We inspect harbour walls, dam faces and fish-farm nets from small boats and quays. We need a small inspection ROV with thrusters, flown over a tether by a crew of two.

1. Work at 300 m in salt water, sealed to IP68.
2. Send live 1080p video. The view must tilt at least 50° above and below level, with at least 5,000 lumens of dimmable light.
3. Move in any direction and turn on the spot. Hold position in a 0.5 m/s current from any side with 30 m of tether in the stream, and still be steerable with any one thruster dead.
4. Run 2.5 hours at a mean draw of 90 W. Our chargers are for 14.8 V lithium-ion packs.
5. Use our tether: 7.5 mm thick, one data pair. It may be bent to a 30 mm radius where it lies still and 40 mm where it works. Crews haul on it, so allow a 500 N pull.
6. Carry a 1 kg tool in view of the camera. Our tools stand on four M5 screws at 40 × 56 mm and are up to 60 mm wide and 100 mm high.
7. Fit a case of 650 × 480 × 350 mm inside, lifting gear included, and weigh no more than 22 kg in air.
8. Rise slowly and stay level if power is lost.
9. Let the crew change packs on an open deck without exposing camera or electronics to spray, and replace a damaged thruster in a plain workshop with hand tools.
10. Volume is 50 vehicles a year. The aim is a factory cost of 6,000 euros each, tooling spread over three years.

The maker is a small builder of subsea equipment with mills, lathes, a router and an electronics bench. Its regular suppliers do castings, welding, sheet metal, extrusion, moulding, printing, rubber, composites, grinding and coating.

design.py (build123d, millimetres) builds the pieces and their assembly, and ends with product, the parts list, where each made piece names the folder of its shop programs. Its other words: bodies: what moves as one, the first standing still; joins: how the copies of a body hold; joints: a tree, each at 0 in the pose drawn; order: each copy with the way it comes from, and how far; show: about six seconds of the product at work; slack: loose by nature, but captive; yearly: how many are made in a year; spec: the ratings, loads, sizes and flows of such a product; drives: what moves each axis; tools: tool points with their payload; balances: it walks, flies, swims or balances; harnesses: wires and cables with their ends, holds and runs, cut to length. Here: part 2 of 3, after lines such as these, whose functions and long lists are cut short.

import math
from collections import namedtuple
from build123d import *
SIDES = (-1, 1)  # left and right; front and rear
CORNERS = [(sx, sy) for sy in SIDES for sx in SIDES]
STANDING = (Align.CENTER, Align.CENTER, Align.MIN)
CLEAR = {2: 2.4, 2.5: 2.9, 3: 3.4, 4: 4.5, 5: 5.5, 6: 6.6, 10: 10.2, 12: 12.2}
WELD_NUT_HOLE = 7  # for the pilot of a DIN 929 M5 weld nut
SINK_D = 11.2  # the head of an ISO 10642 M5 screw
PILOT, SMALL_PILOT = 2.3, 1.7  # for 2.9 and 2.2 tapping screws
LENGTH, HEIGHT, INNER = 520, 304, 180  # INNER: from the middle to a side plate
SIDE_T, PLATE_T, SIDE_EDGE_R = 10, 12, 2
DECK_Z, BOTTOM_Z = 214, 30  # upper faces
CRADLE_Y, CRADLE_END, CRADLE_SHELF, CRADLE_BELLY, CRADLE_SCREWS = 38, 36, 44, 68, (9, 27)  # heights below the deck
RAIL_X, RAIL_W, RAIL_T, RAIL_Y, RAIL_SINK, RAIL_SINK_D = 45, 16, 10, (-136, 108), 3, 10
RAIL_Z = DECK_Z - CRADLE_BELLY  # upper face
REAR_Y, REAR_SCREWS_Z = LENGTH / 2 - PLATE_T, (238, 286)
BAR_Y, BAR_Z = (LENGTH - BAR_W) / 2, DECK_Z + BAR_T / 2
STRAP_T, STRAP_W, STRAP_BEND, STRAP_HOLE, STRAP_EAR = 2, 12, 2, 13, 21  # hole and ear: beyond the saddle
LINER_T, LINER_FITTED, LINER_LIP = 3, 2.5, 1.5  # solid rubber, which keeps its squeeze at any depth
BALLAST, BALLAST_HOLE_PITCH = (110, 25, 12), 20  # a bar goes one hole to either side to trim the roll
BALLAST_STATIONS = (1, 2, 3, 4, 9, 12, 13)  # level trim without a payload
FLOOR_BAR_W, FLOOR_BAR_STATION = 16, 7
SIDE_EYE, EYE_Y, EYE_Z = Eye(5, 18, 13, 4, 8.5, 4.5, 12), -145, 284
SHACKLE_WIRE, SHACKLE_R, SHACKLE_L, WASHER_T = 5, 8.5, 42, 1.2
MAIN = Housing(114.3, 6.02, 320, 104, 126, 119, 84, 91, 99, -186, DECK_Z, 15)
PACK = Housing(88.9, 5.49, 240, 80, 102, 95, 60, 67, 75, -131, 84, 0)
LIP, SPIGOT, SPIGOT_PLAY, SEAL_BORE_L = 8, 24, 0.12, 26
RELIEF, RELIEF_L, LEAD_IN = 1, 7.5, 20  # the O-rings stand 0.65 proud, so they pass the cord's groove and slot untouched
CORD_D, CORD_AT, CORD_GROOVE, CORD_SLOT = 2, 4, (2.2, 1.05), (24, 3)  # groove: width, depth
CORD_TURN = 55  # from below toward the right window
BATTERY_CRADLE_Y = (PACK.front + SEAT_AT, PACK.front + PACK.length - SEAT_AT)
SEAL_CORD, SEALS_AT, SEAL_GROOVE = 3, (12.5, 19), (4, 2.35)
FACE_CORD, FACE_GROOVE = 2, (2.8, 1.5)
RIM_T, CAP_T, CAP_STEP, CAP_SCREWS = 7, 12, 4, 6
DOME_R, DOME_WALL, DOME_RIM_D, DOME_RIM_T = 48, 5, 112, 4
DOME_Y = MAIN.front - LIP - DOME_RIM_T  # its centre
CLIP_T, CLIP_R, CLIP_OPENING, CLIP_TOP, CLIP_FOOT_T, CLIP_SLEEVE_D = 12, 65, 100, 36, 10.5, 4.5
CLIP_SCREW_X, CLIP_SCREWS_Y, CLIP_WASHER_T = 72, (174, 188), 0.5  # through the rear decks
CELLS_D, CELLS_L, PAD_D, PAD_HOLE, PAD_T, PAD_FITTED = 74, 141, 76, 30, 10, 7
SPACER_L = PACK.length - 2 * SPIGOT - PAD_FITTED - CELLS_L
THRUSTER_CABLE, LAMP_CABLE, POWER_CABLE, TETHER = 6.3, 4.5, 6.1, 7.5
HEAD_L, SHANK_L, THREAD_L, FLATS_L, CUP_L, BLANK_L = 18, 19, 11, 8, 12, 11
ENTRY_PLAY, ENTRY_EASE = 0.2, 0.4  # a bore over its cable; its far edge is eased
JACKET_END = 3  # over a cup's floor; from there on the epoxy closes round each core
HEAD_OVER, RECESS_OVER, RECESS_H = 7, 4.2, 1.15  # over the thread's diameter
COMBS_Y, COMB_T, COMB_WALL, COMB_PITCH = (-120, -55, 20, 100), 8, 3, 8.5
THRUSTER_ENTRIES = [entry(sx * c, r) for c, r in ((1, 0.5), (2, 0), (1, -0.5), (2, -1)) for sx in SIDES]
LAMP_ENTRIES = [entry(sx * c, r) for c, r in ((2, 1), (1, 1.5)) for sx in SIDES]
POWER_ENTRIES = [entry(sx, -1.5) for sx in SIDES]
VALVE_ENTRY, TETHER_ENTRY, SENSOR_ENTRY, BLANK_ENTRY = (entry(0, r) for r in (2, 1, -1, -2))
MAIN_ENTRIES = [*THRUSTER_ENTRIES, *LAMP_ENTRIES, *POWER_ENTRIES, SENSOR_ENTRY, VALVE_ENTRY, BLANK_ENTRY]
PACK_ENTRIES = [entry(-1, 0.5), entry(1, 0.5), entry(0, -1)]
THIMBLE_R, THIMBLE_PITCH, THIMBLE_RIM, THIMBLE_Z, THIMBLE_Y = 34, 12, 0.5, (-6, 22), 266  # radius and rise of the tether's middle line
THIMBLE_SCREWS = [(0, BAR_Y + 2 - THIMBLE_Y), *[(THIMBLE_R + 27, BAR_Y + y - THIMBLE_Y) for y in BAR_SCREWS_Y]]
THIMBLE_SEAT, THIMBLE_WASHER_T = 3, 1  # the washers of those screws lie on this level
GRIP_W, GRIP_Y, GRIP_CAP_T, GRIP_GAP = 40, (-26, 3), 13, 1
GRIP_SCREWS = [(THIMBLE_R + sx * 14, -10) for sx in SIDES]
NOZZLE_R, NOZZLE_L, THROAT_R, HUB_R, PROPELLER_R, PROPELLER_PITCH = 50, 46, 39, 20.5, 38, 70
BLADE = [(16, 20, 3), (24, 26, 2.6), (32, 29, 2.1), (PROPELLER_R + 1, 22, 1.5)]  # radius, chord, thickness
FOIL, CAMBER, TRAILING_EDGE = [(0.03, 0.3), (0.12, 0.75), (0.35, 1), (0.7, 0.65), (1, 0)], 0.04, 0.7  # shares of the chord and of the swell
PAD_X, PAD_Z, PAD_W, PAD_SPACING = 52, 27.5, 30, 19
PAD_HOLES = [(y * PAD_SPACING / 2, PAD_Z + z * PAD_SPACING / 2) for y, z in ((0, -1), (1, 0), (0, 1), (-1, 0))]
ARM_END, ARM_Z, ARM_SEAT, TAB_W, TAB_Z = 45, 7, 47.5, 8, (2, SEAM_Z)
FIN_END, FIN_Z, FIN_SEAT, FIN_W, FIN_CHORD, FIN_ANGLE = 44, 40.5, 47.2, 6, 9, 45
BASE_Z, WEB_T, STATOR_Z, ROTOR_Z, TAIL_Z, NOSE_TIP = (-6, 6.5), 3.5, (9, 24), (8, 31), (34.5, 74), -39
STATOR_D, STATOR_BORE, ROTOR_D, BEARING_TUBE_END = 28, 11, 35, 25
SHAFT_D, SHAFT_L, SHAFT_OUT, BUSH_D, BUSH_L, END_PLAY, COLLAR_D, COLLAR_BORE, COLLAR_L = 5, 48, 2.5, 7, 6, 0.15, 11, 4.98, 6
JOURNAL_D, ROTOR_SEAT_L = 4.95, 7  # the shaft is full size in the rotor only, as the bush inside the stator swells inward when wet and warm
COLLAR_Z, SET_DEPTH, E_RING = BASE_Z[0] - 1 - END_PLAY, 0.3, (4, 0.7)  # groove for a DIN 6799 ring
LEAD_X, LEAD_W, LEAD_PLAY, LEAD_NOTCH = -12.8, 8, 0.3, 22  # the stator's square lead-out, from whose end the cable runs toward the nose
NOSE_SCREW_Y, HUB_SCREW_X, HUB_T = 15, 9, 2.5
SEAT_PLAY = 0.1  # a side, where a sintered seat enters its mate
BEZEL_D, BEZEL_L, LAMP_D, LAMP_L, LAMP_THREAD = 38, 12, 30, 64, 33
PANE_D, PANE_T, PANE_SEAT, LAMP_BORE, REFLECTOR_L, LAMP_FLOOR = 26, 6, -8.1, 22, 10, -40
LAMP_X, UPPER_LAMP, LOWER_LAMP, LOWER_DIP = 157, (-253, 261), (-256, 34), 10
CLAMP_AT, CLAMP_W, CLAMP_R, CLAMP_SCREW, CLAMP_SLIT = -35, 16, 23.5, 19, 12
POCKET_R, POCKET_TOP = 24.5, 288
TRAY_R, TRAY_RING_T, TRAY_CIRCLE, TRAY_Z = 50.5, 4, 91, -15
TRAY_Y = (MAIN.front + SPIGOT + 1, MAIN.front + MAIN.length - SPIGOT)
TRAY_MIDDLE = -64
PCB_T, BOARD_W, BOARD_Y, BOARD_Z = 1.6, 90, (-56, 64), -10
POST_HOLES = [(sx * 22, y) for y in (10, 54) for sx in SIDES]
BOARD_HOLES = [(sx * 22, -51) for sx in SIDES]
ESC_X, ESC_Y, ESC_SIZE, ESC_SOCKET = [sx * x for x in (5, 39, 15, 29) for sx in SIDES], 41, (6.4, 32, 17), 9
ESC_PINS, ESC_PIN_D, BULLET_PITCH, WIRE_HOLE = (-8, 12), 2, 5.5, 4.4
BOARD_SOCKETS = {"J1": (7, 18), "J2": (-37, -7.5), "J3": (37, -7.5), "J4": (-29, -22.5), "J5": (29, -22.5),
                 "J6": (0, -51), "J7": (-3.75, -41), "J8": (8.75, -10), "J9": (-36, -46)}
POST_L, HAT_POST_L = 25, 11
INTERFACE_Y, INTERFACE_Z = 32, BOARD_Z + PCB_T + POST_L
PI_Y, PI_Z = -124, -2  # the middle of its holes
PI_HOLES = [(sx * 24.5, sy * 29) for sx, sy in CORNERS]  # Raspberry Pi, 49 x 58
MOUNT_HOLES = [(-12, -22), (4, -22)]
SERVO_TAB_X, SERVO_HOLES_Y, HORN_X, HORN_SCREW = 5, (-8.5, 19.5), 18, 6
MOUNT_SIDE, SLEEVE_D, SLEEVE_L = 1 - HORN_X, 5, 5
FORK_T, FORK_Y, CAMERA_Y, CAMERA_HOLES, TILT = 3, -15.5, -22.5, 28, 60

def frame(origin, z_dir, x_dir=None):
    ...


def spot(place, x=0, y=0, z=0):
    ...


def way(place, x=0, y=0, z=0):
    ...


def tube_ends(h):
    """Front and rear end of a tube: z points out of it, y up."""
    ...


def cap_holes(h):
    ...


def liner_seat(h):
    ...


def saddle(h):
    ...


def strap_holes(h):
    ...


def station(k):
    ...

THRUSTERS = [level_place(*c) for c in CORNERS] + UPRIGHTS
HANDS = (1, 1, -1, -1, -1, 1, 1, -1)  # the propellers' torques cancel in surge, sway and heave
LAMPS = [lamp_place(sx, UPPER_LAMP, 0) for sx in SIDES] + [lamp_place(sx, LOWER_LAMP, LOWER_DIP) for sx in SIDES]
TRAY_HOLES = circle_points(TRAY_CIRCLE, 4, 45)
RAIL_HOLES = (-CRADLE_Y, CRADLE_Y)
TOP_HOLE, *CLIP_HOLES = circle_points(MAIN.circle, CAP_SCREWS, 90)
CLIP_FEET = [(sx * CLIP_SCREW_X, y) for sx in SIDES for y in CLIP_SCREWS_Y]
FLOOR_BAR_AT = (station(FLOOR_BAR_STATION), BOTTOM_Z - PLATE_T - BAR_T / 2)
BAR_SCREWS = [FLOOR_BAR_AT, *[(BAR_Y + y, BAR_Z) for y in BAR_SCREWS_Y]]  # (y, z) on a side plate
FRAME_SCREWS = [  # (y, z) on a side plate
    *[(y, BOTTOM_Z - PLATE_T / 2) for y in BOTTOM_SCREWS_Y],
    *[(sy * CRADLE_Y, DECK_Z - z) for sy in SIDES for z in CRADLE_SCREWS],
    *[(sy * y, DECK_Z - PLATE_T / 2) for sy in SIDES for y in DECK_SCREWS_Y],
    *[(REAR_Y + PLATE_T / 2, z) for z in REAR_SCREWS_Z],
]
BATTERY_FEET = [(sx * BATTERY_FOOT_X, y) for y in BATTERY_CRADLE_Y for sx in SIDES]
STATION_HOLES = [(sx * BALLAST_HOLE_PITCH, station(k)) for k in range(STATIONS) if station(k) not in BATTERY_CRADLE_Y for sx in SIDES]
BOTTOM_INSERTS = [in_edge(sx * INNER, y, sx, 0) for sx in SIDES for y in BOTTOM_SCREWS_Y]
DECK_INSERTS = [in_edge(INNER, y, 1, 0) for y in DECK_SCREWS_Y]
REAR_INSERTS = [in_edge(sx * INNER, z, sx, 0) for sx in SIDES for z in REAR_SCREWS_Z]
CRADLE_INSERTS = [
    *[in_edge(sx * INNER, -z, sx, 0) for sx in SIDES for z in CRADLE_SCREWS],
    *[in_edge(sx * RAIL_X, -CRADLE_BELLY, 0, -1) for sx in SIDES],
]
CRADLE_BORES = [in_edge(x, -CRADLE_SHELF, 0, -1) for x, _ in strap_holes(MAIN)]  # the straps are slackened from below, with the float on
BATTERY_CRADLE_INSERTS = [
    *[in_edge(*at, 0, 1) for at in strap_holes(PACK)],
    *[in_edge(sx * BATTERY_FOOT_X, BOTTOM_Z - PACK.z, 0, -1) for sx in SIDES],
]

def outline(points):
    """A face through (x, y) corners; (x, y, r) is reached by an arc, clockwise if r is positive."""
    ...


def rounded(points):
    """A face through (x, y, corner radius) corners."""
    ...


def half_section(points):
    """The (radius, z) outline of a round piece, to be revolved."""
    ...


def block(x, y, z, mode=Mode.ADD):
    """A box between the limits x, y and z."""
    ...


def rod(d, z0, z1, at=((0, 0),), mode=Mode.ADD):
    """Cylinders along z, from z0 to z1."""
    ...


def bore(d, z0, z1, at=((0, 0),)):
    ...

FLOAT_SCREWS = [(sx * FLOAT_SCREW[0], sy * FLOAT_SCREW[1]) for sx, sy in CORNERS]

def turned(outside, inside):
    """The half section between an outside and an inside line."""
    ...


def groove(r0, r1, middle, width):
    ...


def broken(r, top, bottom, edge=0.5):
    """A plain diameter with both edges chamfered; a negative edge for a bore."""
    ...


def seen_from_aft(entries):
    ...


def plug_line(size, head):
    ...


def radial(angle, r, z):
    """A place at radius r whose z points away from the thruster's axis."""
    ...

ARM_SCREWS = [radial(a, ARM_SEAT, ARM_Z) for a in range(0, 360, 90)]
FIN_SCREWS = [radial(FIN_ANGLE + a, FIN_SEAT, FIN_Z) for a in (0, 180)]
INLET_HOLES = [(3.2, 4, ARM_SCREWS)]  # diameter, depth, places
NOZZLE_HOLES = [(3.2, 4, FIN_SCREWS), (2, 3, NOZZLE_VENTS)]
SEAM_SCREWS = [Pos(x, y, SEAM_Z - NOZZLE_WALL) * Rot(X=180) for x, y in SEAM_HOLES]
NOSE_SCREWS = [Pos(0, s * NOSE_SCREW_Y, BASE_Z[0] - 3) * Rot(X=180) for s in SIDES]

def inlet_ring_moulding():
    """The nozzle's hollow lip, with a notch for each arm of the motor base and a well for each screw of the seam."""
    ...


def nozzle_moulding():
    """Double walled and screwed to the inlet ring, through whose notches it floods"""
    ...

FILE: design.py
def cross_drilled(moulding, holes):
    with BuildPart() as part:
        add(moulding)
        for d, depth, places in holes:
            with Locations(*places):
                bore(d, -depth, 1)
    return part.part


def make_inlet_ring():
    return cross_drilled(inlet_ring_moulding(), INLET_HOLES)


def make_nozzle():
    return cross_drilled(nozzle_moulding(), NOZZLE_HOLES)


def make_motor_base():
    front, back = BASE_Z
    section = [(2.9, front), (HUB_R, front), (HUB_R, back), (HUB_R - 2.5, back), (HUB_R - 2.5, front + WEB_T), (6.4, front + WEB_T),
               (6.4, STATOR_Z[0]), (STATOR_BORE / 2 - SEAT_PLAY, STATOR_Z[0]), (STATOR_BORE / 2 - SEAT_PLAY, BEARING_TUBE_END - 0.5),
               (STATOR_BORE / 2 - 0.5, BEARING_TUBE_END), (2.9, BEARING_TUBE_END)]
    with BuildPart() as arm:
        for r, (z0, z1) in ((HUB_R - 1.5, (front + 0.2, back - 0.8)), (THROAT_R + 1, (TAB_Z[0] + 0.5, TAB_Z[1] - 0.5))):
            with BuildSketch(Plane.YZ.offset(r)), Locations((0, (z0 + z1) / 2)):
                Ellipse(2.2, (z1 - z0) / 2)
        loft()
        block((THROAT_R, ARM_END - SEAT_PLAY), (-TAB_W / 2, TAB_W / 2), TAB_Z)
        with Locations(Plane.YZ):
            rod(6, THROAT_R - 3, THROAT_R, [(0, ARM_Z)])
            bore(PILOT, THROAT_R - 1.8, ARM_END, [(0, ARM_Z)])
    screws = [(0, s * NOSE_SCREW_Y) for s in SIDES]
    with BuildPart() as part:
        revolve(half_section(section))
        with PolarLocations(0, 4):
            add(arm.part)
        rod(7.5, front, back - 2, screws)
        bore(PILOT, front, back, screws)
        with Locations((LEAD_X, 0, front)):  # the stator's cable goes through first, and its lead-out follows
            Box(LEAD_W + 2 * LEAD_PLAY, LEAD_W + 2 * LEAD_PLAY, WEB_T, align=STANDING, mode=Mode.SUBTRACT)
        bore(5, front, front + WEB_T, [(11, s * 6) for s in SIDES])  # cooling water
        bore(BUSH_D, front, BEARING_TUBE_END)
    return part.part


def make_nose_cone():
    front, inner = BASE_Z[0], HUB_R - 2.5
    section = [(inner, front), (HUB_R, front), (HUB_R, front - 8), (5, NOSE_TIP + 1.3, 26), (0, NOSE_TIP, 10.5),
               (0, NOSE_TIP + 3), (inner, front - 8, -23)]
    screws = [(0, s * NOSE_SCREW_Y) for s in SIDES]
    with BuildPart() as part:
        revolve(half_section(section))
        rod(9, NOSE_TIP, front, screws)
        revolve(half_section([(0, front), *section[1:5]]), mode=Mode.INTERSECT)
        bore(6.2, NOSE_TIP, front - 3, screws)
        bore(3.2, NOSE_TIP, front, screws)
        with BuildSketch(Plane.YZ), Locations((0, front)):  # the cable's notch
            SlotCenterToCenter(2 * LEAD_NOTCH, THRUSTER_CABLE + 1.2, rotation=90)
        extrude(amount=-HUB_R - 1, mode=Mode.SUBTRACT)
    return part.part


def make_tail_cone():
    (start, tip), inner = TAIL_Z, HUB_R - 2.5
    section = [(inner, start), (HUB_R, start), (HUB_R, NOZZLE_L), (3, tip - 1, -34), (0, tip, -5), (0, tip - 3.5), (inner, NOZZLE_L, 32)]
    with BuildPart() as fin:
        with BuildSketch(Plane.YZ.offset(HUB_R - 1.5)), Locations((0, FIN_Z)):
            Ellipse(1.7, FIN_CHORD / 2 - 0.2)
        extrude(amount=THROAT_R - HUB_R + 2)
        block((THROAT_R, FIN_END - SEAT_PLAY), (-FIN_W / 2, FIN_W / 2), (FIN_Z - FIN_CHORD / 2, FIN_Z + FIN_CHORD / 2))
        with Locations(Plane.YZ):
            rod(FIN_W - 0.4, THROAT_R - 4, THROAT_R, [(0, FIN_Z)])
            bore(PILOT, THROAT_R - 2.8, FIN_END, [(0, FIN_Z)])
    with BuildPart() as part:
        revolve(half_section(section))
        with PolarLocations(0, 4, FIN_ANGLE):
            add(fin.part)
        bore(2, NOZZLE_L, tip)  # lets the air out
    return part.part


def foil(chord, thick, hand):
    """A cambered section with a round nose. Its back faces the inlet."""
    def side(sign):
        return [(hand * chord * (s - 0.5), CAMBER * chord * (0.5 - 4 * s * (1 - s)) + sign * (TRAILING_EDGE + (thick - TRAILING_EDGE) * swell) / 2) for s, swell in FOIL]

    with BuildSketch() as sketch:
        with BuildLine():
            skin = Spline(*reversed(side(1)), (-hand * chord / 2, CAMBER * chord / 2), *side(-1))
            Line(skin @ 1, skin @ 0)
        make_face()
    return sketch.face()


def propeller(hand):
    with BuildPart() as blade:
        for r, chord, thick in BLADE:
            section = foil(chord, thick, hand)
            with BuildSketch(Plane.YZ.offset(r)), Locations((0, NOZZLE_L / 2)):
                add(section, rotation=hand * math.degrees(math.atan(PROPELLER_PITCH / (2 * math.pi * r))))
        loft()
        rod(2 * PROPELLER_R, 0, NOZZLE_L, mode=Mode.INTERSECT)
    with BuildPart() as part:
        rod(2 * HUB_R, BASE_Z[1] + 1, ROTOR_Z[1] + HUB_T)
        with PolarLocations(0, 3, 60):
            add(blade.part)
        revolve(half_section([(0, BASE_Z[1]), (ROTOR_D / 2 + 1.7, BASE_Z[1]), (ROTOR_D / 2 + 0.15, ROTOR_Z[0]), (ROTOR_D / 2 + 0.15, ROTOR_Z[1]), (0, ROTOR_Z[1])]), mode=Mode.SUBTRACT)
        bore(CLEAR[3], 0, NOZZLE_L, [(s * HUB_SCREW_X, 0) for s in SIDES])
        bore(4, 0, NOZZLE_L, [(0, s * HUB_SCREW_X) for s in SIDES])  # cooling water
        bore(10.4, 0, NOZZLE_L)  # surrounds the shaft's ring, which then can't leave its groove
    return part.part


def make_right_propeller():
    return propeller(1)


def make_left_propeller():
    return propeller(-1)


SHAFT_GROOVES = [  # (root radius, middle, width) for the ring over the rotor and for the collar's set screw
    (E_RING[0] / 2, E_RING[1] / 2 - SHAFT_OUT, E_RING[1] + 0.04),
    (SHAFT_D / 2 - SET_DEPTH, COLLAR_Z - COLLAR_L / 2 - ROTOR_Z[1] - SHAFT_OUT, 3.2),
]


def make_rotor_shaft():
    seat, journal = (broken(d / 2, 0, -SHAFT_L) for d in (SHAFT_D, JOURNAL_D))
    outside = [*seat[:2], (SHAFT_D / 2, -ROTOR_SEAT_L), (JOURNAL_D / 2, -ROTOR_SEAT_L), *journal[2:]]
    with BuildPart() as part:
        revolve(turned(outside, [(0, 0), (0, -SHAFT_L)]))
        for root, middle, width in SHAFT_GROOVES:
            groove(root, SHAFT_D, middle, width)
    return part.part


def make_shaft_collar():
    with BuildPart() as part:
        revolve(turned(broken(COLLAR_D / 2, 0, -COLLAR_L, 0.3), [(0, 0), (0, -COLLAR_L)]))
        bore(COLLAR_BORE, -COLLAR_L, 0)
        with Locations(Plane.YZ):
            bore(3, 0, COLLAR_D, [(0, -COLLAR_L / 2)])  # M3
    return part.part


def make_stator():
    """Bought: nine wound teeth, potted together with the axial lead-out."""
    with BuildPart() as part:
        with BuildSketch(Plane.XY.offset(STATOR_Z[0])):
            Circle(STATOR_D / 2)
            with PolarLocations(STATOR_D / 2, 9):
                Rectangle(9, 1.6, mode=Mode.SUBTRACT)
            Circle(STATOR_BORE / 2, mode=Mode.SUBTRACT)
        extrude(amount=STATOR_Z[1] - STATOR_Z[0])
        block((LEAD_X - LEAD_W / 2, LEAD_X + LEAD_W / 2), (-LEAD_W / 2, LEAD_W / 2), BASE_Z)
        block((LEAD_X, LEAD_X + LEAD_W / 2), (-2.5, 2.5), (BASE_Z[1], STATOR_Z[0]))
    return part.part


def make_rotor():
    """Bought: a steel bell lined with twelve magnets."""
    mouth, top = ROTOR_Z
    r, boss = ROTOR_D / 2, BEARING_TUBE_END + 1 + END_PLAY
    with BuildPart() as part:
        revolve(half_section([(r - 1.5, mouth), (r, mouth), (r, top - 0.5), (r - 0.5, top), (SHAFT_D / 2 - 0.01, top), (SHAFT_D / 2 - 0.01, boss),
                              (5, boss), (5, top - 4), (r - 1.5, top - 4)]))
        with BuildSketch(Plane.XY.offset(STATOR_Z[0])), PolarLocations(STATOR_D / 2 + 1.4, 12):
            Rectangle(2, 6)
        extrude(amount=STATOR_Z[1] - STATOR_Z[0])
        bore(3, top - 4, top, [(s * HUB_SCREW_X, 0) for s in SIDES])
        bore(5, top - 4, top, [(0, s * HUB_SCREW_X) for s in SIDES])
    return part.part


def make_bush():
    with BuildPart() as part:
        rod(11, 0, 1)
        rod(BUSH_D + 0.04, -BUSH_L, 0)
        bore(SHAFT_D + 0.06, -BUSH_L, 1)
    return part.part


# ---------------------------------------------------------------- lamps

LAMP_RELIEF = (LAMP_THREAD / 2 - 0.8, 1 - BEZEL_L, 2)  # root radius, middle, width
LAMP_FINS = [(LAMP_D / 2 - 1.5, z, 2) for z in (-19, -23, -46)]


def lamp_lines():
    thread, r, gland, cable = LAMP_THREAD / 2, LAMP_D / 2, PANE_D / 2 + 1.2, (LAMP_CABLE + ENTRY_PLAY) / 2
    outside = [(thread - 0.7, -2.3), (thread, -3), (thread, -BEZEL_L), (BEZEL_D / 2 - 1, -BEZEL_L), (BEZEL_D / 2 - 1, -14), (r, -17),
               (r, -49), (r - 1, -50), (8, -52), (8, 1 - LAMP_L), (7, -LAMP_L)]
    inside = [(gland + 0.3, -2.3), (gland, -2.8), (gland, -4.4), (PANE_D / 2 + 0.15, -4.4), (PANE_D / 2 + 0.15, PANE_SEAT),
              (LAMP_BORE / 2, PANE_SEAT), (LAMP_BORE / 2, LAMP_FLOOR), (cable, LAMP_FLOOR), (cable, CUP_L - LAMP_L), (5, CUP_L - LAMP_L), (5, -LAMP_L)]
    return outside, inside


def make_lamp_body():
    with BuildPart() as part:
        revolve(turned(*lamp_lines()))
        for root, middle, width in (LAMP_RELIEF, *LAMP_FINS):
            groove(root, BEZEL_D / 2, middle, width)
    return part.part


BEZEL_RELIEF = (LAMP_THREAD / 2 + 0.3, -3, 2)


def bezel_lines(thread=LAMP_THREAD):
    return ([(BEZEL_D / 2 - 1.5, 0), (BEZEL_D / 2, -1.5), (BEZEL_D / 2, -BEZEL_L)],
            [(PANE_D / 2, 0), (PANE_D / 2 - 1.2, -1.2), (PANE_D / 2 - 1.2, -2), (thread / 2, -2), (thread / 2, -BEZEL_L)])


def make_lamp_bezel():
    with BuildPart() as part:
        revolve(turned(*bezel_lines()))
        groove(PANE_D / 2, *BEZEL_RELIEF)
    return part.part


def reflector_lines():
    r = LAMP_BORE / 2 - 0.1
    return [(r, 0), (r, -REFLECTOR_L)], [(r - 0.9, 0), (4.5, 1 - REFLECTOR_L), (4.5, -REFLECTOR_L)]


def make_reflector():
    with BuildPart() as part:
        revolve(turned(*reflector_lines()))
    return part.part


def clamp_slit_and_screws():
    """Makes a collar of the piece: the screw that crosses the slit draws it shut."""
    screws = [(s * CLAMP_SCREW, 0) for s in SIDES]
    block((CLAMP_SLIT, CLAMP_SLIT + 2), (-POCKET_R, 0), (-LAMP_L, LAMP_L), Mode.SUBTRACT)
    with Locations(Plane.YZ):
        bore(CLEAR[4], 0, INNER - LAMP_X, screws)
        bore(5, 0, CLAMP_SLIT - 1, screws)  # M4 inserts
        bore(5.6, -POCKET_R, CLAMP_SLIT - 9, screws)


def make_lamp_clamp():
    foot = INNER - LAMP_X
    with BuildPart() as part:
        with BuildSketch():
            add(outline([(foot, -CLAMP_R), (foot, CLAMP_R), (0, CLAMP_R), (-CLAMP_R, 0, -CLAMP_R), (0, -CLAMP_R, -CLAMP_R)]))
            Circle(LAMP_D / 2 + 0.05, mode=Mode.SUBTRACT)
        extrude(amount=CLAMP_W / 2, both=True)
        chamfer(part.faces().filter_by(Plane.XY).edges(), 0.6)
        clamp_slit_and_screws()
    return part.part


def make_lamp_holder():
    """The upper lamps' clamp, which lines the float's pocket. Both ends are alike, so it serves left and right."""
    foot, roof, end = INNER - LAMP_X, POCKET_TOP - UPPER_LAMP[1] - 1, -CLAMP_AT - 1
    with BuildPart() as part:
        extrude(rounded([(foot, -CLAMP_R, 0), (foot, roof, 0), (-CLAMP_R, roof, 2), (-CLAMP_R, -CLAMP_R, CLAMP_R)]), end, both=True)
        chamfer(part.faces().filter_by(Plane.XY).edges(), 0.6)
        bore(LAMP_D + 0.1, -end, end)
        for s in SIDES:
            bore(BEZEL_D + 3, s * CLAMP_W / 2, s * end)
        clamp_slit_and_screws()
    return part.part


def make_led_module():
    top = PANE_SEAT - REFLECTOR_L - 0.2
    with BuildPart() as part:
        revolve(turned(broken(LAMP_BORE / 2 - 0.05, top, LAMP_FLOOR), [(0, top), (0, LAMP_FLOOR)]))
        revolve(half_section([(0, top), (3.5, top), (0, top + 3.5, -3.5)]))
    return part.part


# ---------------------------------------------------------------- electronics

TIE_POSTS = [(36, -92), (36, -146)]  # the camera lead is tied to these


def make_tray():
    (front, rear), under = TRAY_Y, TRAY_Z - 3
    pi_holes = [(x, PI_Y + y) for x, y in PI_HOLES]
    with BuildPart() as part:
        with BuildSketch(Plane.XY.offset(under)):
            add(outline([(-47, front), (47, front), (47, rear), (39, rear), (39, BOARD_Y[1]), (16, BOARD_Y[1]), (16, 10),
                         (-16, 10), (-16, BOARD_Y[1]), (-39, BOARD_Y[1]), (-39, rear), (-47, rear)]))
            with Locations((0, -20), (0, PI_Y)):
                RectangleRounded(60, 42, 8, mode=Mode.SUBTRACT)
            with Locations((0, -76)):
                RectangleRounded(76, 18, 6, mode=Mode.SUBTRACT)
        extrude(amount=TRAY_Z - under)
        for sx in SIDES:  # stringers
            stringer = outline([(sx * 39, under), (sx * 47, under), (sx * 41, -28), (sx * 39, -28)])
            extrude(Plane.XZ.offset(-rear) * stringer, rear - front)
        for y, inside in ((front, 44), (TRAY_MIDDLE, 45), (rear - TRAY_RING_T, MAIN.bore / 2)):
            with BuildSketch(Plane.XZ.offset(-y)):
                Circle(TRAY_R)
                Circle(inside, mode=Mode.SUBTRACT)
            extrude(amount=-TRAY_RING_T)
        block((-17, 9), (front, front + 9), (-27, TRAY_Z))  # seat of the servo mount
        block((-8, 8), (front, front + 26), (-49, -46))  # shelf of the leak probe
        rod(8, TRAY_Z, BOARD_Z, POST_HOLES + BOARD_HOLES)
        bore(4, under, BOARD_Z, POST_HOLES + BOARD_HOLES)  # M3 inserts
        rod(7, TRAY_Z, PI_Z, pi_holes)
        bore(3.5, PI_Z - 7, PI_Z, pi_holes)  # M2.5 inserts
        for x, y in TIE_POSTS:
            block((x - 1.5, x + 1.5), (y - 6, y + 6), (TRAY_Z, 2))
            block((x - 2, x + 2), (y - 3, y + 3), (-5, -1), Mode.SUBTRACT)
        with Locations(Plane.XZ):
            bore(CLEAR[3], -rear, TRAY_RING_T - rear, TRAY_HOLES)
            bore(PILOT, -front - 9, -front, MOUNT_HOLES)
    return part.part


def make_power_board():
    with BuildPart() as part:
        with BuildSketch(), Locations((0, sum(BOARD_Y) / 2)):
            RectangleRounded(BOARD_W, BOARD_Y[1] - BOARD_Y[0], 3)
        extrude(amount=PCB_T)
        bore(3.2, 0, PCB_T, POST_HOLES + BOARD_HOLES)
        bore(ESC_PIN_D, 0, PCB_T, [(x, ESC_Y + y) for x in ESC_X for y in ESC_PINS])
        bore(WIRE_HOLE, 0, PCB_T, [(sx * BOARD_SOCKETS["J1"][0], BOARD_SOCKETS["J1"][1]) for sx in SIDES])  # supply wires
    return part.part


def make_servo_mount():
    """The origin is the dome's centre, and x the tilt axis."""
    foot, side = TRAY_Y[0] - DOME_Y, MOUNT_SIDE
    with BuildPart() as part:
        extrude(Plane.YZ.offset(side) * rounded([(-12, -9, 7), (foot, -9, 0), (foot, 9, 0), (-12, 9, 7)]), SERVO_TAB_X - side)
        block((side, 9), (foot - 3, foot), (-27, 9))
        block((-12.3, SERVO_TAB_X), (-6.2, 17.2), (-6.2, 6.2), Mode.SUBTRACT)
        block((-12.3, SERVO_TAB_X), (9, 17.2), (6, 9), Mode.SUBTRACT)  # the servo's lead
        with Locations(Plane.YZ):
            bore(SMALL_PILOT, SERVO_TAB_X - 7, SERVO_TAB_X, [(y, 0) for y in SERVO_HOLES_Y])
            bore(3.5, side, -12)  # M2.5 insert
        with Locations(Plane.XZ):
            bore(3.2, -foot, 3 - foot, MOUNT_HOLES)
    return part.part


CAMERA_SCREWS = [(sx * CAMERA_HOLES / 2, sz * CAMERA_HOLES / 2) for sx, sz in CORNERS]


def make_camera_fork():
    outer, face = HORN_X + FORK_T, FORK_Y - FORK_T
    with BuildPart() as part:
        arm = outline([(face, -9), (0, -9), (9, 0, -9), (0, 9, -9), (face, 9)])
        for x in (-outer, HORN_X):
            extrude(Plane.YZ.offset(x) * arm, FORK_T)
        with BuildSketch(Plane.XZ.offset(-FORK_Y)):
            RectangleRounded(2 * HORN_X, 34, 3)
            Circle(8, mode=Mode.SUBTRACT)
        extrude(amount=FORK_T)
        with Locations(Plane.XZ):
            rod(5, -face, -CAMERA_Y, CAMERA_SCREWS)
            bore(SMALL_PILOT, -FORK_Y, -CAMERA_Y, CAMERA_SCREWS)
        with Locations(Plane.YZ):
            bore(SLEEVE_D + 0.3, -outer, -HORN_X)
            bore(CLEAR[2], HORN_X, outer, [(0, s * HORN_SCREW) for s in SIDES])
    return part.part


def make_servo():
    with BuildPart() as part:
        block((-12, 12), (-6, 17), (-6, 6))
        block((SERVO_TAB_X, SERVO_TAB_X + 2), (-11, 22), (-6, 6))
        with Locations(Plane.YZ):
            bore(2.4, 0, 12, [(y, 0) for y in SERVO_HOLES_Y])
            bore(4.9, 6, 12)
    return part.part


def make_servo_horn():
    with BuildPart() as part, Locations(Plane.YZ):
        rod(4.8, 6.1, HORN_X)
        block((-3.5, 3.5), (-HORN_SCREW, HORN_SCREW), (HORN_X - 3, HORN_X))
        rod(7, HORN_X - 3, HORN_X, [(0, s * HORN_SCREW) for s in SIDES])
        bore(2, HORN_X - 3, HORN_X, [(0, s * HORN_SCREW) for s in SIDES])
    return part.part


def make_camera():
    back = -CAMERA_Y
    with BuildPart() as part, Locations(Plane.XZ):
        block((-16, 16), (-16, 16), (back, back + PCB_T))
        block((-8, 8), (-8, 8), (back, back + 6))
        rod(12, back, back + 14)
        rod(14, back + 13, back + 17)  # M12 lens
        bore(9, back + 16, back + 17)
        block((11.5, 16), (-3, 3), (back - 3, back))  # JST SH socket
        bore(2.4, back, back + PCB_T, CAMERA_SCREWS)
    return part.part


def make_speed_controller():
    t, length, height = ESC_SIZE
    with BuildPart() as part:
        block((-2.5, 2.5), (-length / 2, length / 2), (0, height))
        block((-t / 2, t / 2), (3 - length / 2, length / 2 - 5), (3, height - 1))  # heat spreaders
        with BuildSketch(Plane.XZ.offset(-length / 2)), Locations((0, height / 2)):  # three 3.5 mm bullet sockets
            RectangleRounded(t, 3 * BULLET_PITCH, 2)
        extrude(amount=-ESC_SOCKET)
    return part.part


PI_PORTS, PI_ETHERNET_X, PI_USB_X = 54, -17.75, (1, 19)


def make_computer():
    with BuildPart() as part:
        with BuildSketch(), Locations((0, 10)):
            RectangleRounded(56, 85, 3)
        extrude(amount=PCB_T)
        bore(2.7, 0, PCB_T, PI_HOLES)
        block((PI_ETHERNET_X - 8, PI_ETHERNET_X + 8), (PI_PORTS - 21, PI_PORTS), (PCB_T, PCB_T + 13.5))
        for x in PI_USB_X:
            block((x - 6.6, x + 6.6), (PI_PORTS - 17, PI_PORTS), (PCB_T, PCB_T + 16))
        block((-27, -22), (-25.4, 25.4), (PCB_T, PCB_T + 2.5))  # 40-pin header
        block((-12, 3), (-11, 4), (PCB_T, PCB_T + 8))  # processor with heat sink
    return part.part


# The autopilot's sockets: x, y, length across, width, height
PILOT_SOCKETS = {"signals": (0, 24, 20.8, 4.4, 4.3), "supply": (0, 10, 12.4, 5.8, 7), "depth": (14, -4, 8.3, 4.4, 4.3), "servo": (-8, -22, 7.6, 2.6, 2.5)}


def make_autopilot():
    with BuildPart() as part:
        with BuildSketch():
            RectangleRounded(56, 65, 3)
        extrude(amount=PCB_T)
        bore(2.7, 0, PCB_T, PI_HOLES)
        block((-27, -22), (-25.4, 25.4), (2.5 - HAT_POST_L, 0))  # 40-pin socket
        block((-6, 2), (-10, -2), (PCB_T, PCB_T + 1.2))  # gyroscopes, accelerometers, compass
        for x, y, length, width, height in PILOT_SOCKETS.values():
            block((x - length / 2, x + length / 2), (y - width / 2, y + width / 2), (PCB_T, PCB_T + height))
    return part.part


INTERFACE_L, INTERFACE_ETHERNET_X, INTERFACE_SUPPLY_X = 56, -10, 10


def make_tether_interface():
    end = INTERFACE_L / 2
    with BuildPart() as part:
        with BuildSketch():
            RectangleRounded(51, INTERFACE_L, 3)
        extrude(amount=PCB_T)
        bore(3.2, 0, PCB_T, [(x, y - INTERFACE_Y) for x, y in POST_HOLES])
        block((INTERFACE_ETHERNET_X - 8, INTERFACE_ETHERNET_X + 8), (-end, 21 - end), (PCB_T, PCB_T + 13.5))
        block((INTERFACE_SUPPLY_X - 3.7, INTERFACE_SUPPLY_X + 3.7), (-end, 7 - end), (PCB_T, PCB_T + 6))
        block((-4.6, 4.6), (end - 9, end), (PCB_T, PCB_T + 7.4))  # tether terminal
        block((-16, 16), (-3, 15), (PCB_T, PCB_T + 5))  # modem
    return part.part


def make_battery():
    with BuildPart() as part:
        rod(CELLS_D, 0, CELLS_L)
        chamfer(part.edges().filter_by(GeomType.CIRCLE), 0.5)
        block((-11, 11), (-5.5, 5.5), (CELLS_L, CELLS_L + 4))  # XT90 socket
    return part.part


# ---------------------------------------------------------------- standard parts


def make_ring(outside, inside, z0, z1):
    with BuildPart() as part:
        rod(outside, z0, z1)
        if inside:
            bore(inside, z0, z1)
    return part.part


def make_o_ring(inside, cord):
    with BuildPart() as part:
        Torus((inside + cord) / 2, cord / 2)
    return part.part


def make_e_ring():
    d, t = E_RING
    with BuildPart() as part:
        add(make_ring(9, d, 0, t))
        extrude(outline([(0, -1.67), (5, -3.4), (5, 3.4), (0, 1.67)]), t, mode=Mode.SUBTRACT)
    return part.part


def make_screw(kind, d, length):
    head, height, key = {"cap": {2: (3.8, 2, 1.5), 2.5: (4.5, 2.5, 2), 3: (5.5, 3, 2.5)},
                         "button": {3: (5.7, 1.65, 2), 4: (7.6, 2.2, 2.5), 5: (9.5, 2.75, 3)},
                         "pan": {2.2: (4.2, 1.8, 1.3), 2.9: (5.5, 2.4, 1.7)}}[kind][d]
    r = head / 2
    crown = [(r, 0.9 * height), (0.9 * r, height)] if kind == "cap" else [(r, 0.2 * height), (0.45 * r, height, -1.3 * r)]
    with BuildPart() as part:
        revolve(half_section([(0, -length), (0.38 * d, -length), (d / 2, 0.12 * d - length), (d / 2, 0), (r, 0), *crown, (0, height)]))
        with BuildSketch(Plane.XY.offset(height)):
            RegularPolygon(key / 2, 6, major_radius=False)
        extrude(amount=-0.55 * height, mode=Mode.SUBTRACT)
    return part.part


def make_sunk_screw(length):
    with BuildPart() as part:
        revolve(half_section([(0, -length), (2, -length), (2.5, 0.5 - length), (2.5, 2.5 - SINK_D / 2), (SINK_D / 2, 0), (0, 0)]))
        with BuildSketch():
            RegularPolygon(1.5, 6, major_radius=False)
        extrude(amount=-1.9, mode=Mode.SUBTRACT)
    return part.part


def make_nut(d, flats, height):
    with BuildPart() as part:
        with BuildSketch():
            RegularPolygon(flats / 2, 6, major_radius=False)
            Circle(d / 2, mode=Mode.SUBTRACT)
        extrude(amount=height)
    return part.part


def make_standoff(d, flats, length):
    with BuildPart() as part:
        with BuildSketch():
            RegularPolygon(flats / 2, 6, major_radius=False, rotation=30)
        extrude(amount=length)
        rod(d, -6, 0)
        bore(d, length - 6, length)
    return part.part


def make_locking_cord(h):
    with BuildPart() as part:
        Torus(h.seal / 2 + RELIEF, CORD_D / 2)
        with Locations(Plane.XZ):
            rod(0.8 * CORD_D, h.seal / 2 + RELIEF, h.od / 2 + 1)
            rod(7, h.od / 2 + 0.2, h.od / 2 + 4)  # handle
    return part.part


def make_liner(h):
    """Half a turn of rubber channel, whose lips straddle a cradle or strap."""
    r, half, lip = liner_seat(h), PLATE_T / 2, saddle(h) + STRAP_T
    side = [(r, half + LINER_LIP), (lip, half + LINER_LIP), (lip, half), (r + LINER_T, half)]
    with BuildPart() as part:
        revolve(outline([*side, *[(x, -y) for x, y in reversed(side)]]), -Axis.Y, 180)
    return part.part


def make_weld_nut():
    with BuildPart() as part:
        add(make_nut(5, 10, 3.3), rotation=(0, 0, 30))
        add(make_ring(WELD_NUT_HOLE - 0.1, 5, -0.7, 0))
    return part.part


def make_potting(cup, cable, cores, bore_l):
    """The epoxy in a cup, whose floor is z = 0, and in bore_l of the bore behind it. The jacket ends in it, so water in a cut cable gets no further."""
    with BuildPart() as part:
        rod(cup, 0, CUP_L)
        if bore_l:
            rod(cable + ENTRY_PLAY, -bore_l, 0)
        bore(cable, JACKET_END, CUP_L)
        bore(cores, -bore_l, JACKET_END)
    return part.part


def make_bulkhead_unit(head, port):
    """A relief valve or pressure sensor with an M10 x 1 shank."""
    with BuildPart() as part:
        revolve(turned(plug_line(10, head), [(0, head), (0, -SHANK_L)]))
        groove(7, 9, head / 2, 2)
        bore(port, head - 3, head)
    return part.part


def make_leak_probe():
    with BuildPart() as part:
        Box(8, 18, 3, align=STANDING)
    return part.part


def make_eye_bolt(eye):
    with BuildPart() as part:
        rod(eye.d, -eye.length, 0)
        rod(eye.collar, 0, eye.collar_t)
        with Locations(Plane.XZ), Locations((0, eye.out)):
            Torus(eye.r, eye.wire / 2)
    return part.part


def make_shackle():
    """The pin's axis is z."""
    with BuildPart() as part:
        with BuildLine(Plane.YZ) as bow:
            Line((3, -SHACKLE_R), (SHACKLE_L, -SHACKLE_R))
            CenterArc((SHACKLE_L, 0), SHACKLE_R, -90, 180)
            Line((SHACKLE_L, SHACKLE_R), (3, SHACKLE_R))
        with BuildSketch(Plane((0, 3, -SHACKLE_R), z_dir=(0, 1, 0))):
            Circle(SHACKLE_WIRE / 2)
        sweep(path=bow.wire())
        for s in SIDES:
            rod(10, s * (SHACKLE_R - 2.6), s * (SHACKLE_R + 2.6))
        bore(5, -2 * SHACKLE_R, 0)
        bore(5.2, 0, 2 * SHACKLE_R)
    return part.part


def make_shackle_pin():
    collar = SHACKLE_R + 2.6
    with BuildPart() as part:
        rod(5, -collar, collar)
        rod(8, collar, collar + 1.5)
        block((-1.2, 1.2), (-3.6, 3.6), (collar, collar + 6))
    return part.part


def make_lock_nut(d, flats, hexagon, height):
    with BuildPart() as part:
        add(make_nut(d, flats, hexagon))
        add(make_ring(0.9 * flats, d, hexagon, height))
    return part.part


# ---------------------------------------------------------------- where every copy stands

FLIP = Rot(X=180)
MAIN_ENDS, PACK_ENDS = tube_ends(MAIN), tube_ends(PACK)
RING_FACE, CAP_FACE, PACK_FRONT_FACE, PACK_CAP_FACE = (end * Pos(Z=LIP) for end in MAIN_ENDS + PACK_ENDS)
AXIS, PIVOT = Pos(Z=MAIN.z), Pos(0, DOME_Y, MAIN.z)
PI = AXIS * Pos(0, PI_Y, PI_Z)
HAT = PI * Pos(Z=PCB_T + HAT_POST_L)
INTERFACE = AXIS * Pos(0, INTERFACE_Y, INTERFACE_Z)
CELLS = PACK_ENDS[1] * Pos(Z=-SPIGOT - SPACER_L - CELLS_L)
CLAMPS = [lamp * Pos(Z=CLAMP_AT) * Rot(X=180 * (way(lamp, y=1)[2] < 0)) for lamp in LAMPS]
CLAMP_NAMES = ["Lamp holder-1", "Lamp holder-2", "Lamp clamp-1", "Lamp clamp-2"]
EYE = frame((-INNER - SIDE_T, EYE_Y, EYE_Z), (-1, 0, 0), (0, 1, 0))
SHACKLE_DROP = SHACKLE_L + SHACKLE_R - SHACKLE_WIRE / 2  # from the top of an eye to the pin
SHACKLE = Pos(Z=SIDE_EYE.wire / 2 - SHACKLE_DROP) * frame(spot(EYE, z=SIDE_EYE.out + SIDE_EYE.r), (-1, 0, 0), (0, -1, 0))
THIMBLE = Pos(-THIMBLE_R, THIMBLE_Y, DECK_Z - THIMBLE_Z[1])


def across(y, z=0):
    """A plate that stands across the vehicle with its middle at y."""
    return frame((0, y + PLATE_T / 2, z), (0, -1, 0), (1, 0, 0))


def each(outer, inner):
    return [a * b for a in outer for b in inner]


def pattern(points, z=0):
    return [Pos(x, y, z) for x, y in points]


def on_cap(face, entries):
    return each([face], pattern(seen_from_aft(entries), CAP_T))


def cords(ends):
    return [end * Pos(Z=-CORD_AT) * Rot(Z=-s * CORD_TURN) for end, s in zip(ends, SIDES)]


def from_side(x, y, z):
    return frame((x, y, z), (math.copysign(1, x), 0, 0))


def from_front(points, y):
    return [frame((x, y, z), (0, -1, 0)) for x, z in points]


BOTTOM = Pos(Z=BOTTOM_Z) * Rot(Y=180)

*BARS, FLOOR_BAR_TOP = [Pos(0, station(k), BOTTOM_Z - PLATE_T) for k in (*BALLAST_STATIONS, FLOOR_BAR_STATION)]
REAR = across(REAR_Y + PLATE_T / 2)
DECKS = [Pos(Z=DECK_Z - PLATE_T) * Rot(Z=180), Pos(Z=DECK_Z) * Rot(X=180), Pos(Z=DECK_Z) * Rot(Y=180), Pos(Z=DECK_Z - PLATE_T)]
CRADLES = [across(sy * CRADLE_Y, MAIN.z) for sy in SIDES]
BATTERY_CRADLES = [across(y, PACK.z) for y in BATTERY_CRADLE_Y]
TUBE_STRAPS = [Pos(0, sy * CRADLE_Y, MAIN.z) for sy in SIDES]
BATTERY_STRAPS = [Pos(0, y, PACK.z) for y in BATTERY_CRADLE_Y]
COMBS = [Pos(sx * RAIL_X, y, RAIL_Z - RAIL_T) * Rot(Z=90 - sx * 90) for sx in SIDES for y in COMBS_Y]
FITTINGS = on_cap(CAP_FACE, MAIN_ENTRIES) + on_cap(PACK_CAP_FACE, PACK_ENTRIES)
POWER_FITTINGS = on_cap(CAP_FACE, POWER_ENTRIES) + on_cap(PACK_CAP_FACE, PACK_ENTRIES[:2])
TETHER_FITTING = on_cap(CAP_FACE, [TETHER_ENTRY])
IN_CUP, UNDER_HEAD, UNDER_CAP = [Pos(Z=HEAD_L - CUP_L)], [Pos(Z=-RECESS_H / 2)], [Pos(Z=-CAP_T) * FLIP]

PLACES = {
    "Bottom plate": [BOTTOM],
    "Side plate": [Location(Plane.YZ.offset(x)) for x in (-INNER - SIDE_T, INNER)],
    "Deck plate": DECKS,
    "Rear plate": [REAR],
    "Tube cradle": CRADLES,
    "Battery cradle": BATTERY_CRADLES,
    "Cable rail": [Pos(sx * RAIL_X, 0, RAIL_Z) * Rot(Y=180) for sx in SIDES],
    "Cable comb": COMBS,
    "Comb screw": each(COMBS, [Pos(Z=RAIL_T + COMB_WALL)]),
    "Mounting clip": [CAP_FACE * Pos(Z=RIM_T)],
    "Tube strap": TUBE_STRAPS,
    "Battery strap": BATTERY_STRAPS,
    "Strap nut": each(TUBE_STRAPS, pattern(strap_holes(MAIN), STRAP_T)),
    "Tube liner": each(TUBE_STRAPS, [FLIP]) + TUBE_STRAPS,
    "Battery liner": each(BATTERY_STRAPS, [FLIP]) + BATTERY_STRAPS,
    "Ballast bar": BARS,
    "Stern bar": [Pos(0, BAR_Y, BAR_Z)],
    "Floor bar": [Pos(0, *FLOOR_BAR_AT)],
    "Tether thimble": [THIMBLE],
    "Tether clamp cap": [THIMBLE],
    "Thimble washer": each([THIMBLE], each(pattern(THIMBLE_SCREWS, THIMBLE_SEAT), [FLIP])),
    "Thimble screw": each([THIMBLE], each(pattern(THIMBLE_SCREWS, THIMBLE_SEAT - THIMBLE_WASHER_T), [FLIP])),
    "Eye bolt": [EYE],
    "Eye washer": [EYE * Pos(Z=-SIDE_T) * FLIP],
    "Eye nut": [EYE * Pos(Z=-SIDE_T - WASHER_T) * FLIP],
    "Shackle": [SHACKLE],
    "Shackle pin": [SHACKLE],
    "Float": [Pos(Z=DECK_Z)],
    "Float insert": each(pattern(FLOAT_SCREWS, DECK_Z), [FLIP]),
    "Float screw": each(pattern(FLOAT_SCREWS, DECK_Z - PLATE_T), [FLIP]),
    "Frame screw": [from_side(sx * (INNER + SIDE_T), y, z) for sx in SIDES for y, z in FRAME_SCREWS],
    "Rail screw": [Pos(sx * RAIL_X, y, RAIL_Z - RAIL_T + RAIL_SINK) * FLIP for y in RAIL_HOLES for sx in SIDES],
    "Cradle screw": each(pattern(BATTERY_FEET, BOTTOM_Z - PLATE_T), [FLIP]),
    "Ballast screw": each([FLOOR_BAR_TOP, *BARS], [Pos(sx * BALLAST_HOLE_PITCH, 0, -BALLAST[2]) * FLIP for sx in SIDES]),
    "Strap screw": each(BATTERY_STRAPS, pattern(strap_holes(PACK), STRAP_T)),
    "Tube strap screw": each(CRADLES, CRADLE_BORES),
    "Anchor screw": [from_side(sx * (INNER + SIDE_T), y, z) for sx in SIDES for y, z in BAR_SCREWS],
    "Deck screw": pattern(CLIP_FEET, DECK_Z),
    "Tether screw": each([THIMBLE], each(pattern(GRIP_SCREWS, -GRIP_CAP_T), [FLIP])),
    "Electronics tube": [MAIN_ENDS[0] * Rot(Z=CORD_TURN)],
    "Dome flange": MAIN_ENDS[:1],
    "Seal flange": MAIN_ENDS[1:],
    "Radial O-ring": each(MAIN_ENDS, [Pos(Z=-z) for z in SEALS_AT]),
    "Face O-ring": each(MAIN_ENDS, [Pos(Z=LIP - FACE_GROOVE[1] / 2)]),
    "Locking cord": cords(MAIN_ENDS),
    "Dome": [RING_FACE * Pos(Z=DOME_RIM_T)],
    "Dome ring": [RING_FACE],
    "Rear cap": [CAP_FACE],
    "Battery tube": [PACK_ENDS[0] * Rot(Z=CORD_TURN)],
    "Battery flange": PACK_ENDS,
    "Battery radial O-ring": each(PACK_ENDS, [Pos(Z=-z) for z in SEALS_AT]),
    "Battery face O-ring": each(PACK_ENDS, [Pos(Z=LIP - FACE_GROOVE[1] / 2)]),
    "Battery locking cord": cords(PACK_ENDS),
    "Battery front cap": [PACK_FRONT_FACE],
    "Battery rear cap": [PACK_CAP_FACE],
    "Cap screw": [*each([RING_FACE], pattern(cap_holes(MAIN), RIM_T)), *each([CAP_FACE], pattern([TOP_HOLE], RIM_T)),
                  *each([PACK_FRONT_FACE, PACK_CAP_FACE], pattern(cap_holes(PACK), RIM_T))],
    "Clip sleeve": each([CAP_FACE], pattern(CLIP_HOLES, RIM_T)),
    "Clip washer": each([CAP_FACE], pattern(CLIP_HOLES, RIM_T + CLIP_T)),
    "Clip screw": each([CAP_FACE], pattern(CLIP_HOLES, RIM_T + CLIP_T + CLIP_WASHER_T)),
    "Battery": [CELLS],
    "Battery band": [CELLS * Pos(Z=z) for z in (15, CELLS_L - 35)],
    "Battery pad": [CELLS * Pos(Z=-(PAD_T + PAD_FITTED) / 2)],
    "Battery spacer": [CELLS * Pos(Z=CELLS_L)],
    "Penetrator": on_cap(CAP_FACE, THRUSTER_ENTRIES),
    "Small penetrator": on_cap(CAP_FACE, LAMP_ENTRIES) + POWER_FITTINGS,
    "Tether penetrator": TETHER_FITTING,
    "Blank plug": on_cap(CAP_FACE, [BLANK_ENTRY]),
    "Pressure sensor": on_cap(CAP_FACE, [SENSOR_ENTRY]),
    "Relief valve": on_cap(CAP_FACE, [VALVE_ENTRY]) + on_cap(PACK_CAP_FACE, PACK_ENTRIES[2:]),
    "Penetrator O-ring": each(FITTINGS, UNDER_HEAD),
    "Penetrator nut": each(FITTINGS, UNDER_CAP),
    "Tether O-ring": each(TETHER_FITTING, UNDER_HEAD),
    "Tether nut": each(TETHER_FITTING, UNDER_CAP),
    "Thruster cable potting": each(on_cap(CAP_FACE, THRUSTER_ENTRIES), IN_CUP),
    "Lamp cable potting": each(on_cap(CAP_FACE, LAMP_ENTRIES), IN_CUP),
    "Lamp potting": each(LAMPS, [Pos(Z=CUP_L - LAMP_L) * FLIP]),
    "Power cable potting": each(POWER_FITTINGS, IN_CUP),
    "Tether potting": each(TETHER_FITTING, IN_CUP),
    **{name: THRUSTERS for name in ("Nozzle", "Inlet ring", "Motor base", "Nose cone", "Tail cone", "Stator", "Rotor")},
    "Right propeller": [at for at, hand in zip(THRUSTERS, HANDS) if hand > 0],
    "Left propeller": [at for at, hand in zip(THRUSTERS, HANDS) if hand < 0],
    "Rotor shaft": each(THRUSTERS, [Pos(Z=ROTOR_Z[1] + SHAFT_OUT)]),
    "Shaft ring": each(THRUSTERS, [Pos(Z=ROTOR_Z[1])]),
    "Shaft collar": each(THRUSTERS, [Pos(Z=COLLAR_Z)]),
    "Collar set screw": each(THRUSTERS, [radial(0, COLLAR_D / 2 - SET_DEPTH, COLLAR_Z - COLLAR_L / 2)]),
    "Bush": each(THRUSTERS, [Pos(Z=BASE_Z[0]) * FLIP, Pos(Z=BEARING_TUBE_END)]),
    "Propeller screw": each(THRUSTERS, [Pos(s * HUB_SCREW_X, 0, ROTOR_Z[1] + HUB_T) for s in SIDES]),
    "Nozzle screw": each(THRUSTERS, NOSE_SCREWS + ARM_SCREWS + FIN_SCREWS + SEAM_SCREWS),
    "Thruster screw": [at * from_side(PAD_X + (PLATE_T if k < 4 else SIDE_T), y, z) for k, at in enumerate(THRUSTERS) for y, z in PAD_HOLES],
    **{name: LAMPS for name in ("Lamp body", "Lamp bezel", "LED module")},
    "Reflector": each(LAMPS, [Pos(Z=PANE_SEAT - 0.2)]),
    "Lamp window": each(LAMPS, [Pos(Z=PANE_SEAT)]),
    "Lamp O-ring": each(LAMPS, [Pos(Z=-3.6)]),
    "Lamp holder": CLAMPS[:2],
    "Lamp clamp": CLAMPS[2:],
    "Lamp screw": each(CLAMPS, [from_side(INNER + SIDE_T - LAMP_X, s * CLAMP_SCREW, 0) for s in SIDES]),
    "Tray": [AXIS],
    "Tray screw": each([AXIS], from_front(TRAY_HOLES, TRAY_Y[1] - TRAY_RING_T)),
    "Power board": [AXIS * Pos(Z=BOARD_Z)],
    "Speed controller": [AXIS * Pos(x, ESC_Y, BOARD_Z + PCB_T) for x in ESC_X],
    "Interface standoff": each([AXIS], pattern(POST_HOLES, BOARD_Z + PCB_T)),
    "Tether interface": [INTERFACE],
    "Board screw": each([AXIS], pattern(BOARD_HOLES, BOARD_Z + PCB_T) + pattern(POST_HOLES, INTERFACE_Z + PCB_T)),
    "Computer": [PI],
    "Autopilot standoff": each([PI], pattern(PI_HOLES, PCB_T)),
    "Autopilot": [HAT],
    "Autopilot screw": each([HAT], pattern(PI_HOLES, PCB_T)),
    "Leak probe": [AXIS * Pos(0, TRAY_Y[0] + 16, -46)],
    **{name: [PIVOT] for name in ("Servo mount", "Servo", "Servo horn", "Camera fork", "Camera")},
    "Mount screw": each([AXIS], from_front(MOUNT_HOLES, TRAY_Y[0] - 3)),
    "Servo screw": [PIVOT * from_side(SERVO_TAB_X + 2, y, 0) for y in SERVO_HOLES_Y],
    "Horn screw": [PIVOT * from_side(HORN_X + FORK_T, 0, s * HORN_SCREW) for s in SIDES],
    "Camera screw": each([PIVOT], from_front(CAMERA_SCREWS, CAMERA_Y - PCB_T)),
    "Tilt sleeve": [PIVOT * from_side(MOUNT_SIDE, 0, 0)],
    "Tilt screw": [PIVOT * from_side(MOUNT_SIDE - SLEEVE_L, 0, 0)],
}

# Threaded inserts, by the copy that they are melted into
INSERTS = {
    "Frame insert": {
        "Bottom plate-1": each([BOTTOM], BOTTOM_INSERTS),
        "Rear plate-1": each([REAR], REAR_INSERTS),
        **{f"Deck plate-{n}": each([at], DECK_INSERTS) for n, at in enumerate(DECKS, 1)},
        **{f"Tube cradle-{n}": each([at], CRADLE_INSERTS) for n, at in enumerate(CRADLES, 1)},
        **{f"Battery cradle-{n}": each([at], BATTERY_CRADLE_INSERTS) for n, at in enumerate(BATTERY_CRADLES, 1)},
    },
    "Station insert": {"Bottom plate-1": each([BOTTOM], pattern(STATION_HOLES, PLATE_T)), "Mounting clip-1": pattern(CLIP_FEET, DECK_Z - PLATE_T)},
    "Clamp insert": {
        "Tether thimble-1": each(PLACES["Tether screw"], [Pos(Z=-GRIP_CAP_T - GRIP_GAP / 2)]),
        **{name: [at * frame((CLAMP_SLIT - 9, s * CLAMP_SCREW, 0), (-1, 0, 0)) for s in SIDES] for name, at in zip(CLAMP_NAMES, CLAMPS)},
    },
    "Small insert": {
        "Tray-1": each([AXIS], pattern(POST_HOLES + BOARD_HOLES, BOARD_Z)),
        **{f"Nozzle-{n}": [at * from_side(PAD_X, y, z) for y, z in PAD_HOLES] for n, at in enumerate(THRUSTERS, 1)},
    },
    "Computer insert": {"Tray-1": each([PI], pattern(PI_HOLES)), "Servo mount-1": PLACES["Tilt sleeve"]},
}
PLACES |= {name: [at for places in hosts.values() for at in places] for name, hosts in INSERTS.items()}
HOSTS = {f"{name}-{n}": host for name, hosts in INSERTS.items() for n, host in enumerate((h for h, places in hosts.items() for _ in places), 1)}


def copies(name, piece):
    return [place * piece for place in PLACES[name]]


def named(name, first=1, last=None):
    return [f"{name}-{n}" for n in range(first, (last or len(PLACES[name])) + 1)]


def share(name, n, count):
    """The copies that belong to unit n, if each unit has count of them."""
    return named(name, (n - 1) * count + 1, n * count)


def place_of(copy):
    name, _, n = copy.rpartition("-")
    return PLACES[name][int(n) - 1]


def propeller_of(n):
    return f"{'Right' if HANDS[n - 1] > 0 else 'Left'} propeller-{HANDS[:n].count(HANDS[n - 1])}"


POTTINGS = dict(zip(  # the epoxy in each cup
    [*named("Penetrator"), *named("Small penetrator"), *named("Lamp body"), "Tether penetrator-1"],
    [*named("Thruster cable potting"), *named("Lamp cable potting"), *named("Power cable potting"), *named("Lamp potting"), "Tether potting-1"]))

# ---------------------------------------------------------------- order of assembly
# O-rings that are "opened" are stretched over their spigots, and tapes that are "wound" are stuck on
# O-rings and seal bores get silicone grease at each closing; steel screws in aluminium get insulating anti-seize paste.
# Each cable is potted on the bench, with the cup upright and the shank stopped with putty. Its PUR jacket is roughened and ends in the cup;
# PTFE cores are etched, and each core is bared for 3 mm and filled with solder there. A thruster's cable is first passed through its motor base,
# and the tether through its thimble. The penetrators then go into the bare cap from its middle outward, where the slotted
# bulkhead spanner that is sold for them holds each head. The shackle's pin is moused with wire.

UP, DOWN, FORE, AFT, LEFT, RIGHT = [0, 0, 1], [0, 0, -1], [0, -1, 0], [0, 1, 0], [-1, 0, 0], [1, 0, 0]


def put(names, source=None, travel=30):
    names = [names] if isinstance(names, str) else names
    return {"put": names, "from": source, "travel": travel} if source else {"put": names}


def along_axis(names, travel=30, sign=1):
    """Steps that bring each copy in along its own z."""
    ways = {}
    for name in [names] if isinstance(names, str) else names:
        ways.setdefault(tuple(way(place_of(name), z=sign)), []).append(name)
    return [put(some, list(source), travel) for source, some in ways.items()]


def in_place(names, how):
    return {"put": names, "in_place": how}


def with_inserts(host):
    return [put(host), *along_axis([name for name, owner in HOSTS.items() if owner == host], 15)]


def group(name, steps, source, travel):
    return [{"group": name, "steps": steps}, put(f"@{name}", source, travel)]


def prepared(host, source, travel):
    return group(f"{host} with inserts", with_inserts(host), source, travel)


def thruster_steps(n):
    screws, nose, tail = share("Nozzle screw", n, 12), way(THRUSTERS[n - 1], z=-1), way(THRUSTERS[n - 1], z=1)
    motor = [
        put(f"Motor base-{n}"), *along_axis(share("Bush", n, 2)), put(f"Stator-{n}", tail, 50),
        *group(f"rotor {n}", [put(f"Rotor-{n}"), put(f"Rotor shaft-{n}", nose, 30), put(f"Shaft ring-{n}", way(THRUSTERS[n - 1], x=-1), 25)], tail, 50),
        put(f"Shaft collar-{n}", nose), *along_axis(f"Collar set screw-{n}", 10),
        put(propeller_of(n), tail), put(share("Propeller screw", n, 2), tail), put(f"Nose cone-{n}", nose), put(screws[:2], nose),
    ]
    return [*with_inserts(f"Nozzle-{n}"), put(f"Inlet ring-{n}", nose), put(screws[8:], nose), *group(f"motor {n}", motor, nose, 50),
            *along_axis(screws[2:6], 15), put(f"Tail cone-{n}", tail), *along_axis(screws[6:8], 15)]


def pot(penetrator):
    return {"group": f"potted {penetrator}", "steps": [put(penetrator), in_place([POTTINGS[penetrator]], "poured")]}


def built_thruster(n):
    return [{"group": f"thruster {n}", "steps": thruster_steps(n)}, pot(f"Penetrator-{n}")]


def mounted_thruster(n, source):
    return [put(f"@thruster {n}", source, 140), *along_axis(share("Thruster screw", n, 4))]


def built_lamp(n):
    ahead, behind = way(LAMPS[n - 1], z=1), way(LAMPS[n - 1], z=-1)
    steps = [put(f"Lamp body-{n}"), *[put(f"{name}-{n}", ahead, 50) for name in ("LED module", "Reflector", "Lamp window", "Lamp O-ring", "Lamp bezel")],
             in_place([f"Lamp potting-{n}"], "poured"), *prepared(CLAMP_NAMES[n - 1], behind, 70)]
    return [{"group": f"lamp {n}", "steps": steps}, pot(f"Small penetrator-{n}")]


def mounted_lamp(n):
    return [put(f"@lamp {n}", way(LAMPS[n - 1], z=1), 90), *along_axis(share("Lamp screw", n, 2), 35)]


def rail_with_combs(n):
    combs, screws = (share(name, n, len(COMBS_Y)) for name in ("Cable comb", "Comb screw"))
    return group(f"rail {n}", [put(f"Cable rail-{n}"), *[put(comb, AFT, RAIL_Y[1] - y + 10) for comb, y in zip(combs, COMBS_Y)], put(screws, UP)], DOWN, 20)


def sealed_end(flange, n, lids, screws):
    """End n of a housing: the flange with its three O-rings and what closes it."""
    radial_ring, face_ring = (f"Battery {kind} O-ring" if "Battery" in flange else f"{kind.title()} O-ring" for kind in ("radial", "face"))
    out = way(place_of(flange), z=1)
    return [put(flange), in_place(share(radial_ring, n, 2), "opened"), put(f"{face_ring}-{n}", out), *[put(lid, out, 60) for lid in lids], put(screws, out)]


def fitted_cap(cap, fittings):
    """Each fitting with its O-ring and nut, from the middle of the cap outward."""
    def apart(a, b):
        return math.dist(spot(place_of(a)), spot(place_of(b)))

    steps = [put(cap)]
    for fitting in sorted(fittings, key=lambda copy: apart(copy, cap)):
        ring, nut = (min([*named(f"Penetrator {kind}"), f"Tether {kind}-1"], key=lambda copy: apart(copy, fitting)) for kind in ("O-ring", "nut"))
        steps += [put(ring, AFT), put(f"@potted {fitting}" if fitting in POTTINGS else fitting, AFT), put(nut, FORE)]
    return {"group": f"{cap} with fittings", "steps": steps}


def lined_straps(kind, nuts):
    return [step for n in (1, 2) for step in group(
        f"{kind.lower()} strap {n}", [put(f"{kind} strap-{n}"), *[put(share(nut, n, 2), UP, 10) for nut in nuts], put(f"{kind} liner-{n + 2}", DOWN, 70)], UP, 100)]
